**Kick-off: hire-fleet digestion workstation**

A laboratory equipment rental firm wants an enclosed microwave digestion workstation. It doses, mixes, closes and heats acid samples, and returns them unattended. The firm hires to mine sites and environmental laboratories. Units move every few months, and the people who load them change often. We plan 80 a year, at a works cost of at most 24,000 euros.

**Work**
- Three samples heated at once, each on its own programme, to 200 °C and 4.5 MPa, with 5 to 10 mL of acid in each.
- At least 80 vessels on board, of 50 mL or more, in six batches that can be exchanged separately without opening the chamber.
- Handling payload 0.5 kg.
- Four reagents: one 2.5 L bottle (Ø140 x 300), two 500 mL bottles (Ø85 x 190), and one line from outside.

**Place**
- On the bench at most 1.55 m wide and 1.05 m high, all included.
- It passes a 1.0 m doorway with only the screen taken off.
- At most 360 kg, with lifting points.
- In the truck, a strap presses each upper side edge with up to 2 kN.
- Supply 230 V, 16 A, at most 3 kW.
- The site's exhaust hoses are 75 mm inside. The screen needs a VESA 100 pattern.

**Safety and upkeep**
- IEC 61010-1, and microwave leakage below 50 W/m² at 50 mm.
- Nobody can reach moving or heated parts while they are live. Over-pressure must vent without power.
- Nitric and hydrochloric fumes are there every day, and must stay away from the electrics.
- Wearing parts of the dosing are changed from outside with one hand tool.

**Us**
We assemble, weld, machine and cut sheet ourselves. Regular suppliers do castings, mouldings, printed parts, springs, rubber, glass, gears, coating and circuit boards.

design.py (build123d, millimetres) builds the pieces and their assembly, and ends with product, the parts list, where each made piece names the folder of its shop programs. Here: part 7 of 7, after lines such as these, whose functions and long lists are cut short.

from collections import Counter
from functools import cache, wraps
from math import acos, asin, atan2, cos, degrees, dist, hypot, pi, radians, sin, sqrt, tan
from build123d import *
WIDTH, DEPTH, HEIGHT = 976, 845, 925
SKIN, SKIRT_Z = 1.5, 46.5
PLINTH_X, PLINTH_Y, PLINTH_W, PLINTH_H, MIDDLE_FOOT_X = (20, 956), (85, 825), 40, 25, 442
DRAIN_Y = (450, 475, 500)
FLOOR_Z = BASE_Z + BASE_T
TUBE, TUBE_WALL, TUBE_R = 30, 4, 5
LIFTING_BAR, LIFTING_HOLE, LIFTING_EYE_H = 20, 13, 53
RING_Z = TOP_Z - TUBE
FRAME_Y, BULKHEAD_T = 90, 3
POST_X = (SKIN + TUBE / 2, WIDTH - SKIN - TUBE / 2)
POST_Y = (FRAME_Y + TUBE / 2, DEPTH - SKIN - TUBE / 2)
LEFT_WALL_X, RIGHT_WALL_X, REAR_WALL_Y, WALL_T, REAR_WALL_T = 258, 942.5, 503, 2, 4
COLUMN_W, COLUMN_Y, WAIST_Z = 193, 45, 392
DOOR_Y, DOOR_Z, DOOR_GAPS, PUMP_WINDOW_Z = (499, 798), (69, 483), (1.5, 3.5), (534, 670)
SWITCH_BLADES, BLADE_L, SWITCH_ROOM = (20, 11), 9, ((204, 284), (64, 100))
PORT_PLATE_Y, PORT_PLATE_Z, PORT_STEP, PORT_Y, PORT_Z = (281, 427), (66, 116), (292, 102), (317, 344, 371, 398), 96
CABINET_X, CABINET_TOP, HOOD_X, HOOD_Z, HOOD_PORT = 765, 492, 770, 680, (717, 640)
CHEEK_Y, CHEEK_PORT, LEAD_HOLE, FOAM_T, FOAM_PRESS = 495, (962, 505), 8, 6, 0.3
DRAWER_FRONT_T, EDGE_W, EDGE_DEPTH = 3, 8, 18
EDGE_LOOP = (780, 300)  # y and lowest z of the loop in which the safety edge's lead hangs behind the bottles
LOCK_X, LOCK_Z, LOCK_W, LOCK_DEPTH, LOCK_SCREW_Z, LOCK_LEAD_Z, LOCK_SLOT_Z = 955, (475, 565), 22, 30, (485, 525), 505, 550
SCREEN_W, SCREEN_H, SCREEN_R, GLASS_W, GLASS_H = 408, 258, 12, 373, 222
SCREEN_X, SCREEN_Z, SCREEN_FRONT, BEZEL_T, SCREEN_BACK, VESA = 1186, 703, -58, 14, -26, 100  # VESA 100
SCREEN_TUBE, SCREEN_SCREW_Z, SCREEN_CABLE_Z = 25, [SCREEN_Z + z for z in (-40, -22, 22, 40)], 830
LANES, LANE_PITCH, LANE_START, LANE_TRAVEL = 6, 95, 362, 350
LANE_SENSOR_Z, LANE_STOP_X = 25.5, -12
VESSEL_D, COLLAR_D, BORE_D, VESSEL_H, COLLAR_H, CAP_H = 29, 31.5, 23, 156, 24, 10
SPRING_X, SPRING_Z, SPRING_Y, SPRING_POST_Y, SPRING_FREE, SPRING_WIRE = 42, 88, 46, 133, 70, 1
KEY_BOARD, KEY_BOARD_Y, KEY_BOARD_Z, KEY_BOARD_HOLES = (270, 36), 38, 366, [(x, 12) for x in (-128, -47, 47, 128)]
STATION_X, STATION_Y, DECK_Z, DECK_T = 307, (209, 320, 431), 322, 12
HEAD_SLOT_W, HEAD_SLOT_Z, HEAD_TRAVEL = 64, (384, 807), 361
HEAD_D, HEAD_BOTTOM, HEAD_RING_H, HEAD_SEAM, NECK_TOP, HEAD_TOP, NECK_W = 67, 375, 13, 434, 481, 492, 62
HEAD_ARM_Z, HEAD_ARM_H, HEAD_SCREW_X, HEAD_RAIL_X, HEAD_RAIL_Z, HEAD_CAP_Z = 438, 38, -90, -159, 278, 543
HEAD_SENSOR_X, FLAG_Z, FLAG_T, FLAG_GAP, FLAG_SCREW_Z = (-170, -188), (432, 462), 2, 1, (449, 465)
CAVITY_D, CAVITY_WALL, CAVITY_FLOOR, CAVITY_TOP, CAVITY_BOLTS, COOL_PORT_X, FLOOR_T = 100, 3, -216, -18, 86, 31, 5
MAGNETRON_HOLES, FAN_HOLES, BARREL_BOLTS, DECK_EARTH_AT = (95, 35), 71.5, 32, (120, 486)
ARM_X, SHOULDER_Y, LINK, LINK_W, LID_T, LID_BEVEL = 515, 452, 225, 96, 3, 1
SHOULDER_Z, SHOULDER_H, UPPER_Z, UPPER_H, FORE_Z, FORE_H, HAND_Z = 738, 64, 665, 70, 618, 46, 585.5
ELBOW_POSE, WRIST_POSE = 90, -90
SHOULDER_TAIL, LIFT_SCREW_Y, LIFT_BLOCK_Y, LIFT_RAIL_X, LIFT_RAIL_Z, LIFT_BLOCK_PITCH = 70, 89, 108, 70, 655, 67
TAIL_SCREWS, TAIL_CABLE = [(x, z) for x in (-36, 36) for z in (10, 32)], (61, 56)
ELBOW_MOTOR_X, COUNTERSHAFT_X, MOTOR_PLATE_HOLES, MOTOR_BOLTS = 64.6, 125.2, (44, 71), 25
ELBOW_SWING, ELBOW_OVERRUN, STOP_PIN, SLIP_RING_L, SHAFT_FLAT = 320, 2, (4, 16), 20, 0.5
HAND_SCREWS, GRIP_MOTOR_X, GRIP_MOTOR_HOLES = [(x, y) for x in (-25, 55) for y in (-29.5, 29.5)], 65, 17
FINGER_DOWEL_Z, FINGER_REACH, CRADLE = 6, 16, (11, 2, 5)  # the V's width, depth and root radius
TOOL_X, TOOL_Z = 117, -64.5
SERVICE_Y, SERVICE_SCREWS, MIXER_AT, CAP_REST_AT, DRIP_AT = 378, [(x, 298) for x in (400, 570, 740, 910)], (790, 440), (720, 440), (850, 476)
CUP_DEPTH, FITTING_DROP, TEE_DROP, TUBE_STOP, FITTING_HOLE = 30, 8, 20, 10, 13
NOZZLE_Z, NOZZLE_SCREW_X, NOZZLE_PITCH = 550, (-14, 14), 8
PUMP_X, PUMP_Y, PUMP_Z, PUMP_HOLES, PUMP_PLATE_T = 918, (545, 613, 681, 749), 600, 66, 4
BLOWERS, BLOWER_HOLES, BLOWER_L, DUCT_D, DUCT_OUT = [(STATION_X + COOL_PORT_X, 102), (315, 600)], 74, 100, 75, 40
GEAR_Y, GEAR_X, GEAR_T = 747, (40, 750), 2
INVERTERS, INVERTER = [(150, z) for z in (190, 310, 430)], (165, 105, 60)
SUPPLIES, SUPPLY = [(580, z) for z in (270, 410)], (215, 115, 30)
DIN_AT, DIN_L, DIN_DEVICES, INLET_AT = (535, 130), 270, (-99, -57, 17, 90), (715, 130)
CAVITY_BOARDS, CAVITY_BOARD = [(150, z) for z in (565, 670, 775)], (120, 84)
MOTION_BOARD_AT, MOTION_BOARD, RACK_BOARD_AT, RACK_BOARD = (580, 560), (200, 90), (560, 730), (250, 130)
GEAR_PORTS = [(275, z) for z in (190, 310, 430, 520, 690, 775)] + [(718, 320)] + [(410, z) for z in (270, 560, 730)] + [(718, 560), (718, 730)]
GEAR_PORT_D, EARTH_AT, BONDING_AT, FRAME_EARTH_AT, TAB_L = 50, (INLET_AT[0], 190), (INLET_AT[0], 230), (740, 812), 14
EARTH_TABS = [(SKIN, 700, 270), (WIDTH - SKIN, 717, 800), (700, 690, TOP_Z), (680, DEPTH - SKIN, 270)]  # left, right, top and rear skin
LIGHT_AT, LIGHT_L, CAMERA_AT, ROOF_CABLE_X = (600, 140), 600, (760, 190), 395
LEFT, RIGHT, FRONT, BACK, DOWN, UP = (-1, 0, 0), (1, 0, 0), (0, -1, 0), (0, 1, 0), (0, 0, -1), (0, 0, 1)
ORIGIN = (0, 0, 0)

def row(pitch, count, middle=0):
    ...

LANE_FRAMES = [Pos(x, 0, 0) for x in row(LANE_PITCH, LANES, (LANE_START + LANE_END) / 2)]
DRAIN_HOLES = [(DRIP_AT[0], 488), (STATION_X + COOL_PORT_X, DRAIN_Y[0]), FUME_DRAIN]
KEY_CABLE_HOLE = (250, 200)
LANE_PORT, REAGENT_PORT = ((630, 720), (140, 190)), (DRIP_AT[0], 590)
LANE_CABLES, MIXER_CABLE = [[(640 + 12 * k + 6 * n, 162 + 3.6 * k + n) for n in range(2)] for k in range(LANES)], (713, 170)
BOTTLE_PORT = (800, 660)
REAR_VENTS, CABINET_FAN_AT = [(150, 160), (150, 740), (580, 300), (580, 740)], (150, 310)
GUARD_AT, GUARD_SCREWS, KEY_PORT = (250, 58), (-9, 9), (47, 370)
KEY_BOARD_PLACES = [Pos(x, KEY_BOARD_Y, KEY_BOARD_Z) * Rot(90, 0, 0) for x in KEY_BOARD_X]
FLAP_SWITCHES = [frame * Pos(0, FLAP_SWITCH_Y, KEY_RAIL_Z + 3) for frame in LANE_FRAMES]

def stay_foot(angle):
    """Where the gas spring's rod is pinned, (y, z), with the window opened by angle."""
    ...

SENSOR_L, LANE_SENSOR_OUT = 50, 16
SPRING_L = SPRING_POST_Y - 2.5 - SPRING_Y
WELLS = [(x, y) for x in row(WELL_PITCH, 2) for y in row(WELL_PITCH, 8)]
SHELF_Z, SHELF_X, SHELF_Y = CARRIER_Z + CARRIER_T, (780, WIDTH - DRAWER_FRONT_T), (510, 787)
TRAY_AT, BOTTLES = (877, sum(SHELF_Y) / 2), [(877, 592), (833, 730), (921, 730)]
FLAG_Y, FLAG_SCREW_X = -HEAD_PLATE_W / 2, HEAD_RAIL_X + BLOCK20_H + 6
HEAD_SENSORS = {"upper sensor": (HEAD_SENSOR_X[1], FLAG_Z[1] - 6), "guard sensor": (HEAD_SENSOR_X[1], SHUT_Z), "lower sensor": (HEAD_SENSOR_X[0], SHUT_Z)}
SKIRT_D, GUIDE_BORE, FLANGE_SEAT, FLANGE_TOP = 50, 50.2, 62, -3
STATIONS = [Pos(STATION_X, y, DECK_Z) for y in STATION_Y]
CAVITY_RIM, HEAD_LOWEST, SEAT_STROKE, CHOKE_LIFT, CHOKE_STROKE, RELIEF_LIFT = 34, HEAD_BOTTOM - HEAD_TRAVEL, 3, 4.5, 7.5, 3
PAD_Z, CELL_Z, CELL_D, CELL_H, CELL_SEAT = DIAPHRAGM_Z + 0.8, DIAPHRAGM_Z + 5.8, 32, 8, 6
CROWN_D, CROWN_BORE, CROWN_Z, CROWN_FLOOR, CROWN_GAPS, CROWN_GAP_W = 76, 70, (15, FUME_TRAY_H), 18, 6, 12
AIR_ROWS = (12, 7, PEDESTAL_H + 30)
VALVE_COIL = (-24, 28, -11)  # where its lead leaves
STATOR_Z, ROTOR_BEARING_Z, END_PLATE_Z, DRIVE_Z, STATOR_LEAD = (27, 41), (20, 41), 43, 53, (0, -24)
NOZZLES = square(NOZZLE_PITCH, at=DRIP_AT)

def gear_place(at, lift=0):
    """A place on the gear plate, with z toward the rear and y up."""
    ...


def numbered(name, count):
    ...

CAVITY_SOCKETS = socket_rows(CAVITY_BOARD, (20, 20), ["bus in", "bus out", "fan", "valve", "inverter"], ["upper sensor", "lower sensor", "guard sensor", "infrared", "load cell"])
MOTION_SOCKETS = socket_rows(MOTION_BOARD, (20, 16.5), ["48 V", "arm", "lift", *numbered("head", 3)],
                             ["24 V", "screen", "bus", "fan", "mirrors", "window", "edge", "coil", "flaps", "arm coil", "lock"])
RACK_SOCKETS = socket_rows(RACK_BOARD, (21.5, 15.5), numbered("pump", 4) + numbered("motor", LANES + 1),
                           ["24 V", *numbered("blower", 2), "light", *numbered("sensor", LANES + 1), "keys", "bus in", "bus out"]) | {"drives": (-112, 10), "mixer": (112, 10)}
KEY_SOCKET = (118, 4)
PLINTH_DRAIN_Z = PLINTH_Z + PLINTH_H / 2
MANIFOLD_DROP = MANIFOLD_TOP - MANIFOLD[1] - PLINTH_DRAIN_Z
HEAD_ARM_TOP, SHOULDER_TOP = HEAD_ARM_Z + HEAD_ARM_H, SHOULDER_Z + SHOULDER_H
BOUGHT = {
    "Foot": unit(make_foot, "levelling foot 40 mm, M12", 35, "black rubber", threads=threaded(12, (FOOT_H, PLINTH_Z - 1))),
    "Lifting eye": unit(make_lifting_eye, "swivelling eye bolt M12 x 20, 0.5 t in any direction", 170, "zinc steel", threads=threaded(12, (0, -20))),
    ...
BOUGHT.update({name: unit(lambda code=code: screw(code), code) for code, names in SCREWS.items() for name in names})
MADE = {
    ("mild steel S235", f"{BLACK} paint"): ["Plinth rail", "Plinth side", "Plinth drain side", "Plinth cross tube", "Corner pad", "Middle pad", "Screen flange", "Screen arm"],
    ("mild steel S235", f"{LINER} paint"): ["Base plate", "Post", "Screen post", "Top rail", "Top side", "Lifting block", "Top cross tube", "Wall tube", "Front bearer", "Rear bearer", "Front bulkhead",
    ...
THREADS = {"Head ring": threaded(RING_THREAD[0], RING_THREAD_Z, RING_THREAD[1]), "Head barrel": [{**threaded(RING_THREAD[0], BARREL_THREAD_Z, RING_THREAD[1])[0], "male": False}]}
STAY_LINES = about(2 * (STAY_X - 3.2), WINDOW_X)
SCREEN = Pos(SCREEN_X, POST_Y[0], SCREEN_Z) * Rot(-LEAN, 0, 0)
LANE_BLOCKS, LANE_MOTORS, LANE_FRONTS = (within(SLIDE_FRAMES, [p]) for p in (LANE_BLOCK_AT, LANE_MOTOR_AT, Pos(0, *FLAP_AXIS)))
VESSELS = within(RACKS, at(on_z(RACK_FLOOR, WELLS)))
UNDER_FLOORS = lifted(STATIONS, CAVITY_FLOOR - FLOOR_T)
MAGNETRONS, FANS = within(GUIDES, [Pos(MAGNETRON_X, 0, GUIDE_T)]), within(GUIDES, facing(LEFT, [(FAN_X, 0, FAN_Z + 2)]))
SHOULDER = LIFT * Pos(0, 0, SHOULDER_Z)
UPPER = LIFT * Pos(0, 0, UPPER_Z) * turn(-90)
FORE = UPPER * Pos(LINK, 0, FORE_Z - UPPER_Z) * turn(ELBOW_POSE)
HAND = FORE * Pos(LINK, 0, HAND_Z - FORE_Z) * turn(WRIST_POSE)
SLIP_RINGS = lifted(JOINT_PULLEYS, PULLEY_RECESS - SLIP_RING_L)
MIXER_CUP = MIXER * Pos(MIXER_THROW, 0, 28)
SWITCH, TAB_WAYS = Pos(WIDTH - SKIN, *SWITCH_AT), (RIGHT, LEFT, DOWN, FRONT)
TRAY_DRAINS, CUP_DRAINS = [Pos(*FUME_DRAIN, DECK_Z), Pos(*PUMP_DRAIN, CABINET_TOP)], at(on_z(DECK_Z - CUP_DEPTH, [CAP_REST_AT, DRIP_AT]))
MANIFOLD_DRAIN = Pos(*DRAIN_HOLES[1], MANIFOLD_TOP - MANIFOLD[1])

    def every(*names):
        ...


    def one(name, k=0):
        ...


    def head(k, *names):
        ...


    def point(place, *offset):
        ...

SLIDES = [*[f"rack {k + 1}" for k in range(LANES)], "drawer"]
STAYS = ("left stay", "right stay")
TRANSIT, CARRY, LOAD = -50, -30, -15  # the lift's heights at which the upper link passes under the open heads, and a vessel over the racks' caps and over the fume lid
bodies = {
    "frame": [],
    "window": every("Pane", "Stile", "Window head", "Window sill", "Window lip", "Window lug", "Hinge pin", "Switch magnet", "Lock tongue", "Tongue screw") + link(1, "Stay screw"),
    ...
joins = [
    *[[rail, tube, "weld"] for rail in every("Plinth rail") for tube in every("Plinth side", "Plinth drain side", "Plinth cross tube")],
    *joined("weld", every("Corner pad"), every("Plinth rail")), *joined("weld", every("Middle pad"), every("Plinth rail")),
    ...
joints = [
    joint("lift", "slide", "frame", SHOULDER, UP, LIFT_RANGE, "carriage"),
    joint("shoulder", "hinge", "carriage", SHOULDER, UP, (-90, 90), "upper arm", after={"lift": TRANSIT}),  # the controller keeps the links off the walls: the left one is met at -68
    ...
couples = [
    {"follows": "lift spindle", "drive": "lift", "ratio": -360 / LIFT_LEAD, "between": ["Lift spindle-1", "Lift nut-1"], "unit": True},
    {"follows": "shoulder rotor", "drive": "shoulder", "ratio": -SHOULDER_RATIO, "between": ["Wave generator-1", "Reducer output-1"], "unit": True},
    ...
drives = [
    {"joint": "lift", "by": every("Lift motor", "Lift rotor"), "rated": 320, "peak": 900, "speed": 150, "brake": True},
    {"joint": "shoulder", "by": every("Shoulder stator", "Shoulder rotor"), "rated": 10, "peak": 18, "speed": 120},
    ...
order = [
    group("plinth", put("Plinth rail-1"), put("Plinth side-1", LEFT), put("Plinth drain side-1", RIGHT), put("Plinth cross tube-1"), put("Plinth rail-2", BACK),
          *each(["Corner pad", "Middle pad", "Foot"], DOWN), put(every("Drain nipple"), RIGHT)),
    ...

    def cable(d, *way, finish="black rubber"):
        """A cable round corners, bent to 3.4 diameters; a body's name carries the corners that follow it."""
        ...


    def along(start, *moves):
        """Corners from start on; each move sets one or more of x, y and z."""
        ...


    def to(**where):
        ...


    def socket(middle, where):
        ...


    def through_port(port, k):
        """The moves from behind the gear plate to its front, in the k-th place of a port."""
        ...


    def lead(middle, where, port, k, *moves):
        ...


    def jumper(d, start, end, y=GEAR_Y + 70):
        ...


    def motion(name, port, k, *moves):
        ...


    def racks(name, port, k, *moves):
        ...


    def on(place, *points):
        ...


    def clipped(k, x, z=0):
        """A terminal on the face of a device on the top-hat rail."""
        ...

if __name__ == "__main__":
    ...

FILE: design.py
    def station_cables(k):
        y, board, inverter, level = STATION_Y[k], CAVITY_BOARDS[k], INVERTERS[k], 266 - 6 * k
        own = lambda name, n, *moves: lead(board, CAVITY_SOCKETS[name], 3 + k, n, *moves)
        inverter_end, loop_y = inverter[0] + INVERTER[0] / 2, y + 45
        cell = on(STATIONS[k], (0, 0, HEAD_BOTTOM + CELL_Z + CELL_H), (0, 0, HEAD_TOP - 7), (-24.3, 24.3, HEAD_ARM_TOP - 2), (-75, 24.3, HEAD_ARM_TOP - 2), (-90, 45, HEAD_ARM_TOP - 2), (-90, 45, HEAD_ARM_Z - 10))
        valve = point(UNDER_FLOORS[k], *VALVE_COIL)
        return [
            cable(5, *along((inverter_end, GEAR_Y + 30, inverter[1] + 8), to(x=GEAR_PORTS[k][0]), to(y=700), to(x=68, y=560, z=level), to(y=y), to(z=232.5)), finish="red rubber"),
            cable(3, *along((inverter_end, GEAR_Y + 20, inverter[1] - 8), to(x=GEAR_PORTS[k][0]), to(y=700), to(x=100 + 6 * k, y=560, z=264), to(y=y), to(z=point(MAGNETRONS[k], 0, 0, 96)[2]))),
            cable(3, *own("valve", 6, to(x=198 + 6 * k, y=560, z=valve[2]), to(y=valve[1]), to(x=valve[0]))),
            cable(6, *along(clipped(1, 12 - 12 * k, 32), to(y=GEAR_Y + 78), to(x=400 - 10 * k, z=inverter[1] - 20), to(x=300, y=GEAR_Y + 45), to(x=inverter_end))),
            jumper(3, socket(board, CAVITY_SOCKETS["inverter"]), (inverter[0] - 76 + 6 * k, GEAR_Y + INVERTER[2], inverter[1] + 35), GEAR_Y + 76 + 4 * k),
            cable(3, *own("fan", 0, to(x=58, y=560, z=level - 2), to(y=y + 45), to(x=32, y=y), to(z=237))),
            cable(3, *own("infrared", 1, to(x=216 + 6 * k, y=560, z=84), to(y=y), to(x=STATION_X - 7))),
            *[cable(3, *own(name, 2 + n, to(x=68 + 6 * k, y=560, z=740 - 20 * n), to(y=y + 42 + 4 * n), to(z=DECK_Z + z), to(x=STATION_X + x), to(y=y + FLAG_Y + FLAG_GAP + SENSOR_L)))
              for n, (name, (x, z)) in enumerate(HEAD_SENSORS.items())],
            cable(2.5, *own("load cell", 5, to(x=92, y=560, z=700 + 6 * k), to(y=loop_y), to(x=160), to(z=600)), (160, loop_y, 540), f"head {k + 1}", (STATION_X + HEAD_SCREW_X, loop_y, 540), *cell[::-1]),
            cable(5, *motion(f"head {k + 1}", 8, k, to(x=390, y=680, z=400), to(x=158 + 6 * k, y=560, z=180 + 12 * k), to(y=y), to(x=STATION_X + HEAD_SCREW_X - 28.5))),
            jumper(4, socket(board, CAVITY_SOCKETS["bus in"]), socket(CAVITY_BOARDS[k + 1], CAVITY_SOCKETS["bus out"]) if k < 2 else socket(RACK_BOARD_AT, RACK_SOCKETS["bus out"])),
        ]

    def lane_cables(k):
        place = LANE_MOTORS[k]
        ends = [(f"motor {k + 1}", 3.5, point(place, 0, 40, 0)), (f"sensor {k + 1}", 3, point(place, 0, SENSOR_L - LANE_SENSOR_OUT, LANE_SENSOR_Z))]
        if k == LANES:
            return [cable(d, *racks(name, 9, n, to(x=440 + 20 * n, y=end[1], z=400), to(z=end[2]), to(x=end[0]))) for n, (name, d, end) in enumerate(ends)]
        return [cable(d, *racks(name, 11, 2 * k + n, to(x=x, y=600, z=z), to(y=REAR_WALL_Y - 6 - n), to(x=end[0]), to(z=end[2]), to(y=end[1])))
                for n, ((name, d, end), (x, z)) in enumerate(zip(ends, LANE_CABLES[k]))]

    def pump_lines(k):
        y, (x_out, y_out), slot_z = PUMP_Y[k], NOZZLES[k], PUMP_Z - 70
        barb = lambda side: (PUMP_X + 15, y + 12 * side, PUMP_Z - 32)
        outlet = along(barb(-1), to(z=slot_z), to(x=x_out), to(z=REAGENT_PORT[1] + y_out - DRIP_AT[1]), to(y=y_out), to(z=NOZZLE_Z - 8))
        if k < 3:
            x, (bottle_x, bottle_y), dip = BOTTLE_PORT[0] - 6 + 6 * k, BOTTLES[k], SHELF_Z + WALL_T + 14  # the line dips to 5 over the bottle's floor
            coil = along((x, BOTTLE_PORT[1], 476 - 4 * (k > 0)), to(y=780 - 240 * (k > 0) + 5 * k), to(x=940 + 4 * k), to(y=bottle_y), to(x=bottle_x), to(z=dip))
            inlet = [*along(barb(1), to(z=slot_z - 4), to(x=x + 30), to(x=x, y=BOTTLE_PORT[1])), coil[0], "drawer", *coil[1:]]
        else:
            inlet = along(barb(1), to(z=CHEEK_PORT[1]), to(x=CHEEK_PORT[0]), to(y=470), to(y=PORT_Y[3], z=200), to(x=955, z=PORT_Z), to(x=WIDTH))
        power = racks(f"pump {k + 1}", 11, 12 + k, to(y=HOOD_PORT[0], z=row(4.5, 4, HOOD_PORT[1])[k]), to(x=HOOD_X + 40), to(x=PUMP_X - 20, y=y, z=HOOD_Z - 20), to(z=PUMP_Z + 21))
        return [cable(3.2, *way, finish="white plastic") for way in (inlet, outlet)] + [cable(3.5, *power)]

    def to_screen(side):
        """From the gap behind the right skin, through the post and the screen's arm, to the computer."""
        return [*along((POST_X[1] + side, 560, SCREEN_CABLE_Z), to(y=POST_Y[0]), to(z=SCREEN_Z + side), to(x=SCREEN_X + 85)), "screen", *on(SCREEN, (85, -36, side), (-90, -36, side))]

    def to_fascia(side):
        return to(x=228 + side, y=560, z=72), to(y=125), to(x=KEY_CABLE_HOLE[0] + side, z=KEY_CABLE_HOLE[1])

    def to_switch(side):
        """Live and neutral in one cable, over the pump hood and down the side gap in front of the ports' hose, to a pair of blades."""
        blades = point(SWITCH, -25 - BLADE_L / 2, (SWITCH_BLADES[0] + 6.3) / 2, side * SWITCH_BLADES[1] / 2)
        return (to(y=GEAR_Y + 76), to(x=GEAR_PORTS[10][0] + 3.2 * side, z=GEAR_PORTS[10][1] + 10), to(y=700), to(x=750 + 3.2 * side, y=600, z=705 + 3.2 * side), to(x=952), to(y=330 - 4 * side),
                to(z=blades[2]), to(y=285), to(x=blades[0], y=255), to(y=blades[1]))

    def earth(rise, *moves):
        return cable(2.5, *along(point(gear_place(BONDING_AT, 12)), to(y=GEAR_Y + rise), *moves), finish="green rubber")

    def tube_end(place, way, drop=FITTING_DROP):
        return point(place, *(Vector(0, 0, -drop) + Vector(way) * TUBE_STOP))

    def hose(start, *moves):
        return cable(6, *along(start, *moves), finish="white plastic")

    left_tab, right_tab, top_tab, rear_tab = (tuple(Vector(p) + Vector(way) * TAB_L) for p, way in zip(EARTH_TABS, TAB_WAYS))
    supply_end = lambda k, side, z: (SUPPLIES[k][0] + side * 90, GEAR_Y + SUPPLY[2], SUPPLIES[k][1] + z)
    key_socket = lambda k, side: point(KEY_BOARD_PLACES[k], side * KEY_SOCKET[0], KEY_SOCKET[1], 0)
    flap_lead = lambda k, side: point(FLAP_SWITCHES[k], 6 * side, 9, 4)
    roof_z, drive_z, nipple_x = RING_Z + TUBE / 2, DRIVE_Z + 5, PLINTH_X[1] - 46
    branch, edge_z = tube_end(CUP_DRAINS[1], LEFT, TEE_DROP), DOOR_Z[1] - DOOR_GAPS[1] - 0.5 - EDGE_W

    # Supply rails
    #   230 V 16 A: inlet, breaker, power switch, terminals; from there the two supplies and, through the contactor, the three inverters.
    #   Earth: the inlet has its own stud on the gear plate; from a second one, wires run to the studs of the frame and of the cavity deck, and to a tab on each of the four skins.
    #   48 V 10 A: servo supply, contactor, arm contactor, motion board; with RS-485 in one cable to each head motor (4 A), to the lift motor with its brake and encoder (6 A),
    #     and to the arm (6 A): shoulder drive with its stator and both encoder rings; elbow motor; through a slip ring the wrist motor, through another the grip motor, each with its own drive and encoder.
    #   24 V 14 A: control supply to the motion board (screen 2.5 A fuse; guard circuit, both contactors' coils, guard lock and cabinet fan 1 A) and to the rack board, which passes it on with the bus to the cavity boards (2 A fuse).
    #   24 V for the drives: from the rack board through the contactor's fourth pole and back; a stepper driver for each of seven lane motors (1.5 A) and four pumps (1.2 A), and the mixer (2 A fuse).
    #   Rack board, unswitched: seven home sensors (1 A fuse), two blowers (2 A), light (1 A) and the key boards (5 V).
    #   Cavity board: three head sensors, load cell, infrared sensor, fan, air valve and the inverter's enable. The lower sensor feeds the enable and the guard sensor gates it, past the processor, which watches both.
    #     The high-voltage cable carries the magnetron's filament; the thermostat has a cable of its own, and the anode returns through the deck's earth.
    #   Stop: the window switch and the drawer's safety edge lie in series with the contactor's coil, and cut the inverters and all twenty drives; the drawer's screw then runs back by hand.
    #     Behind them the six flap switches lie in series with the arm contactor's coil: with any flap open, arm, hand and heads have no power, and only then is a rack run out.
    #     The processor reads the switches' second contacts and the contactors' mirror contacts, and closes neither contactor again unless both have dropped.
    #     The guard lock holds the window shut without power. The processor releases it when the arm is parked and empty and every vessel has cooled and vented, and starts only on its bolt contact.
    #   The camera is on the computer's USB.
    cables = [
        cable(6, *along((INLET_AT[0] - 16.3, GEAR_Y + 72, INLET_AT[1]), to(x=676), to(x=clipped(0, 0)[0], z=DIN_AT[1] - 32), to(y=GEAR_Y + 50))),
        cable(3, *along((INLET_AT[0], GEAR_Y + 58, INLET_AT[1] + 12.3), to(z=EARTH_AT[1]), to(y=GEAR_Y + 12)), finish="green rubber"),
        earth(FRAME_EARTH_AT[1] - GEAR_Y, to(x=FRAME_EARTH_AT[0]), to(z=FLOOR_Z + 12)), earth(43, to(x=rear_tab[0], z=rear_tab[2]), to(y=rear_tab[1])),
        earth(28, *through_port(6, 1), to(z=right_tab[2]), to(x=right_tab[0])), earth(32, *through_port(6, 2), to(x=top_tab[0], y=top_tab[1], z=450), to(z=top_tab[2])),
        earth(36, *through_port(7, 0), to(x=300, y=left_tab[1]), to(x=left_tab[0])), earth(40, *through_port(7, 2), to(x=DECK_EARTH_AT[0], y=560, z=580), to(y=DECK_EARTH_AT[1]), to(z=DECK_Z + 12)),
        cable(6, *along(clipped(0, 0, 32), *to_switch(1))), cable(6, *along(clipped(2, -40, 32), *to_switch(-1))),
        jumper(5, clipped(2, -20, -32), clipped(1, 10, -32), GEAR_Y + 80), *[jumper(5, clipped(2, 10 + 20 * k, 32), supply_end(k, -1, -30), GEAR_Y + 70 + 8 * k) for k in range(2)],
        jumper(5, supply_end(0, 1, -30), clipped(1, -8, -32), GEAR_Y + 88), jumper(5, clipped(1, -19, 32), clipped(3, -12, -32), GEAR_Y + 84), jumper(5, clipped(3, -12, 32), socket(MOTION_BOARD_AT, MOTION_SOCKETS["48 V"]), GEAR_Y + 86),
        *[jumper(3, clipped(*terminal), socket(MOTION_BOARD_AT, MOTION_SOCKETS[name]), GEAR_Y + y) for name, terminal, y in (("coil", (1, 19, 32), 66), ("arm coil", (3, 19, 32), 62), ("mirrors", (3, 6, 37), 74))],
        jumper(3, clipped(1, 19, -37), clipped(3, 6, -37), GEAR_Y + 62),
        jumper(5, supply_end(1, 1, 20), socket(MOTION_BOARD_AT, MOTION_SOCKETS["24 V"])), jumper(5, supply_end(1, 1, 40), socket(RACK_BOARD_AT, RACK_SOCKETS["24 V"]), GEAR_Y + 78),
        *[jumper(3, clipped(1, *terminal), socket(RACK_BOARD_AT, (RACK_SOCKETS["drives"][0] + pin, RACK_SOCKETS["drives"][1])), GEAR_Y + y) for terminal, pin, y in (((-18, -32), -2, 82), ((6, 37), 2, 90))],
        cable(3, *along(socket(MOTION_BOARD_AT, MOTION_SOCKETS["fan"]), to(y=DEPTH - 14), to(x=260, z=CABINET_FAN_AT[1]), to(x=CABINET_FAN_AT[0] + 40))),
        cable(3, "carriage", *on(SHOULDER, (*STATOR_LEAD, STATOR_Z[1]), (*STATOR_LEAD, DRIVE_Z))),  # the three phases in one sleeve
        jumper(4, socket(MOTION_BOARD_AT, MOTION_SOCKETS["bus"]), socket(RACK_BOARD_AT, RACK_SOCKETS["bus in"])),
        *[line for k in range(3) for line in station_cables(k)], *[line for k in range(LANES + 1) for line in lane_cables(k)], *[line for k in range(len(PUMP_Y)) for line in pump_lines(k)],
        cable(3.5, *racks("mixer", 11, 16, to(x=MIXER_CABLE[0], y=600, z=MIXER_CABLE[1]), to(y=MIXER_AT[1]), to(x=MIXER_AT[0] - 30))),
        *[cable(3.5, *racks(f"blower {k + 1}", 9, 2 + k, to(x=402 - 8 * k, y=570, z=z + 90), to(z=z), to(x=x + 42))) for k, (x, z) in enumerate(BLOWERS)],
        cable(3, *racks("light", 9, 4, to(x=ROOF_CABLE_X - 3, y=600, z=roof_z), to(y=LIGHT_AT[1]), to(z=RING_Z - SKIN))),
        cable(3.5, *along((*CAMERA_AT, RING_Z - SKIN), to(z=roof_z), to(x=ROOF_CABLE_X + 3, y=430), to(y=680), to(x=700, z=850), to(x=POST_X[1] + 2, z=SCREEN_CABLE_Z)), *to_screen(2)),
        cable(4, *motion("screen", 10, 0, to(x=800, y=680, z=SCREEN_CABLE_Z), to(x=POST_X[1] - 2)), *to_screen(-2)),
        cable(0.5, "screen", *on(SCREEN, (-120, -36, 30), (-120, -36, 70), (-120, SCREEN_FRONT + BEZEL_T, 70))),
        cable(3, *racks("keys", 9, 5, to(x=385, y=680, z=380), *to_fascia(3), to(y=60), to(x=345, y=KEY_PORT[0] + 2, z=330), to(z=KEY_PORT[1]), to(x=key_socket(0, -1)[0]), to(y=KEY_BOARD_Y))),
        jumper(3, key_socket(0, 1), key_socket(1, -1), KEY_BOARD_Y + 12),
        cable(3, *motion("window", 8, 3, to(x=380, y=680, z=370), *to_fascia(-3), to(y=GUARD_AT[1] + 10), to(x=GUARD_AT[0], y=GUARD_AT[1] + 20, z=360), to(z=WAIST_Z + 7), to(y=GUARD_AT[1] + 9))),
        cable(3, *motion("flaps", 8, 4, to(x=375, y=680, z=360), *to_fascia(6.5), to(y=60), to(x=345, y=KEY_PORT[0] - 2, z=322), to(z=KEY_PORT[1]), to(x=LANE_START + 14),
                         to(z=flap_lead(0, -1)[2]), to(x=flap_lead(0, -1)[0]), to(y=flap_lead(0, -1)[1]))),
        *[jumper(3, flap_lead(k, 1), flap_lead(k + 1, -1), KEY_PORT[0] - 2) for k in range(LANES - 1)],
        cable(3, *motion("lock", 10, 4, to(x=790, y=680, z=SCREEN_CABLE_Z + 4.4), to(x=POST_X[1]), to(y=POST_Y[0] - 5), to(z=660), to(x=LOCK_X, y=POST_Y[0] + 2, z=600), to(z=LOCK_LEAD_Z), to(y=FRAME_Y + TUBE_WALL + 1))),
        cable(3, *motion("edge", 10, 5, to(x=735, y=HOOD_PORT[0] - 7, z=HOOD_PORT[1]), to(x=BOTTLE_PORT[0]), to(y=BOTTLE_PORT[1] + 7), to(z=edge_z - 15)), "drawer",
              *along((BOTTLE_PORT[0], EDGE_LOOP[0], edge_z - 15), to(z=EDGE_LOOP[1]), to(x=SHELF_X[1] - EDGE_DEPTH / 2), to(z=edge_z))),
        cable(5, *motion("lift", 10, 1, to(x=650, y=SHOULDER_Y + LIFT_SCREW_Y, z=260), to(x=ARM_X + 28.5))),
        cable(4.5, *motion("arm", 10, 2, to(x=700, y=600, z=690), to(y=SHOULDER_Y + TAIL_CABLE[0]), to(z=500)), "carriage",
              *on(SHOULDER, (115, TAIL_CABLE[0], 500 - SHOULDER_Z), (115, TAIL_CABLE[0], drive_z - 1.5), (12, TAIL_CABLE[0], drive_z - 1.5), (12, 32, drive_z - 1.5))),
        cable(3.5, "carriage", *on(SHOULDER, (0, 30, drive_z), (0, 0, drive_z)), "upper arm", *on(UPPER, (0, 0, 49), (22, 24, 49), (22, 24, 20), (46, 24, 20))),
        cable(3.5, "upper arm", *on(UPPER, (46, -24, 20), (26, -24, 20), (26, -24, 62), (90, -33, 62), (185, -33, 62), (LINK, 0, 62)), point(SLIP_RINGS[0], 0, 0, SLIP_RING_L)),
        cable(3.5, "forearm", point(SLIP_RINGS[0]), *on(FORE, (0, 0, 8), (COUNTERSHAFT_X - 30, 0, 8))),
        cable(3.5, "forearm", *on(FORE, (COUNTERSHAFT_X + 30, 0, 11), (175, 0, 11), (175, 0, 39.5), (LINK, 0, 39.5)), point(SLIP_RINGS[1], 0, 0, SLIP_RING_L)),
        cable(3.5, "hand", point(SLIP_RINGS[1]), *on(HAND, ORIGIN, (GRIP_MOTOR_X - 52, 0, 0))),
        # The cooling manifold drains to the front nipple, both deck cups to the middle one and the fume tray to the rear one; the pump tray drains between the bottles
        hose(tube_end(MANIFOLD_DRAIN, RIGHT, MANIFOLD_DROP), to(x=nipple_x)),
        hose(tube_end(CUP_DRAINS[0], BACK), to(y=482), to(x=790, z=branch[2] + 2), to(x=810, y=branch[1], z=branch[2]), to(x=branch[0])),
        hose(tube_end(CUP_DRAINS[1], DOWN, TEE_DROP), to(z=235), to(y=DRAIN_HOLES[0][1], z=190), to(z=PLINTH_DRAIN_Z), to(x=885, y=DRAIN_Y[1]), to(x=nipple_x)),
        hose(tube_end(TRAY_DRAINS[0], DOWN), to(z=PLINTH_DRAIN_Z), to(x=390, y=DRAIN_Y[2]), to(x=nipple_x)),
        hose(tube_end(TRAY_DRAINS[1], DOWN), to(z=SHELF_Z + 100)),
    ]

    def arm(shoulder, elbow, wrist):
        """The arm's joints, counted from the stretched arm that points to the front."""
        return {"shoulder": round(shoulder, 2), "elbow": round(elbow - ELBOW_POSE, 2), "wrist": round((wrist + 180) % 360 - 180 - WRIST_POSE, 2)}

    def over(x, y, heading, side=1):
        """The fingers over a place, with the elbow bent to one side or the other."""
        dx, dy = x - ARM_X - TOOL_X * cos(radians(heading)), y - SHOULDER_Y - TOOL_X * sin(radians(heading))
        bend = side * 2 * degrees(acos(hypot(dx, dy) / (2 * LINK)))
        upper = degrees(atan2(dy, dx)) - bend / 2
        return arm((upper + 270) % 360 - 180, bend, heading - upper - bend)

    def down_to(rim):
        """The lift's value with the fingers' pins in the lower groove of a vessel whose rim is at this height."""
        return {"lift": rim - FINGER_REACH - HAND_Z - TOOL_Z}

    sample_x, sample_y, sample_z = point(VESSELS[3 * len(WELLS) + 4], 0, 0, VESSEL_H)
    show = [{"move": move, "seconds": seconds} for seconds, move in (
        (0.6, {name: LANE_TRAVEL for name in SLIDES[:LANES]}), (0.6, {**{name: 0 for name in SLIDES[:LANES]}, "lift": CARRY, **over(sample_x, sample_y, 45)}),
        (0.3, down_to(sample_z)), (0.1, {"grip rotor": 28}), (0.3, {"lift": CARRY}),
        (0.4, over(*DRIP_AT, 90)), (0.3, {name: 720 for name in numbered("pump", len(PUMP_Y))}),
        (0.2, over(*MIXER_AT, 105)), (0.2, down_to(point(MIXER_CUP)[2] + 8 + VESSEL_H)), (0.3, {"mixer": 1440}), (0.2, {"lift": CARRY}),
        *[(0.3, {**arm(*way), "lift": LOAD}) for way in ((20, 30, 45), (70, -50, 30), (80, -60, -60))],
        (0.4, over(STATION_X, STATION_Y[0], 165, -1)), (0.3, down_to(DECK_Z + CAVITY_RIM + CHOKE_LIFT)), (0.1, {"grip rotor": 0}), (0.3, {"lift": CARRY}),
        (0.2, arm(45, -100, -36)), (0.8, {name: -HEAD_TRAVEL for name in numbered("head", 3)}))]

    product = {
        "name": "PreeKem P3 microwave digestion workstation",
        "yearly": 80,
        "pieces": {**{name: {"folder": name.lower().replace(" ", "_"), "material": material, "finish": finish} | ({"threads": THREADS[name]} if name in THREADS else {})
                      for (material, finish), names in MADE.items() for name in names},
                   **{name: words for name, (_, words) in BOUGHT.items()}},
        "bodies": bodies,
        "joins": joins,
        "joints": joints,
        "couples": couples,
        "drives": drives,
        "tools": [{"on": "Hand housing-1", "at": point(HAND, TOOL_X, 0, TOOL_Z), "payload_kg": 0.5}],
        "stops": [{"joint": "window", "at": 0, "between": ["Stile-1", "Left jamb-1"]}, *[{"joint": f"flap {k + 1}", "at": 0, "between": [one("Flap", k), "Key rail-1"]} for k in range(LANES)],
                  *[{"joint": f"choke {k + 1}", "at": end, "between": [one("Choke", k), other]} for k in range(3) for end, other in ((0, "Fume lid-1"), (-CHOKE_STROKE, "Fume tray-1"))]],
        "loops": [{"between": [f"{name} rod", "window"], "at": [x, *stay_foot(0)], "axis": list(RIGHT)} for name, x in zip(STAYS, STAY_LINES)],
        "followers": [{"joint": f"flap {k + 1}", "between": [one("Flap", k), one("Carrier", k)], "toward": -1} for k in range(LANES)]
        + [{"joint": f"choke {k + 1}", "between": head(k, "Choke", "Head ring"), "toward": 1} for k in range(3)],
        "springs": [{"copy": one("Flap spring", k), "from": [f"flap {k + 1}", point(frame, SPRING_X, SPRING_Y, SPRING_Z)], "to": ["frame", point(frame, SPRING_X, SPRING_Y + SPRING_L, SPRING_Z)]}
                    for k, frame in enumerate(LANE_FRAMES)]
        + [{"copy": one("Choke spring", k), "from": ["frame", point(place, 0, 0, FLANGE_TOP)], "to": [f"choke {k + 1}", point(place, 0, 0, CROWN_Z[0])]} for k, place in enumerate(STATIONS)],
        "slings": [*[[copy, "frame", f"head {k + 1}"] for k in range(3) for copy in head(k, "Lower head bellows", "Upper head bellows")],
                   *[[copy, "frame", "carriage"] for copy in every("Lower lift bellows", "Upper lift bellows")]],
        "cables": cables,
        "order": order,
        "show": show,
        "spec": {"size": [SCREEN_X + SCREEN_W / 2, None, HEIGHT + LIFTING_EYE_H], "grams": 300000, "volts": 230, "watts": 3000, "mates": [["Screen back-1", "VESA 100"]],  # the watts are an estimate
                 "loads": [{"on": "Rack-1", "newtons": 20, "way": list(DOWN)}, {"on": "Head barrel-1", "newtons": 2700, "way": list(UP)}, {"in": "Pressure jacket-1", "bar": 45}],
                 "flows": [{"of": "cooling air", "in": point(STATIONS[0], CAVITY_D / 2 - 1.5, 0, CAVITY_FLOOR + AIR_ROWS[2]), "out": [BLOWERS[0][0], DEPTH + DUCT_OUT - 5, BLOWERS[0][1]], "bore": 4}]},
    }
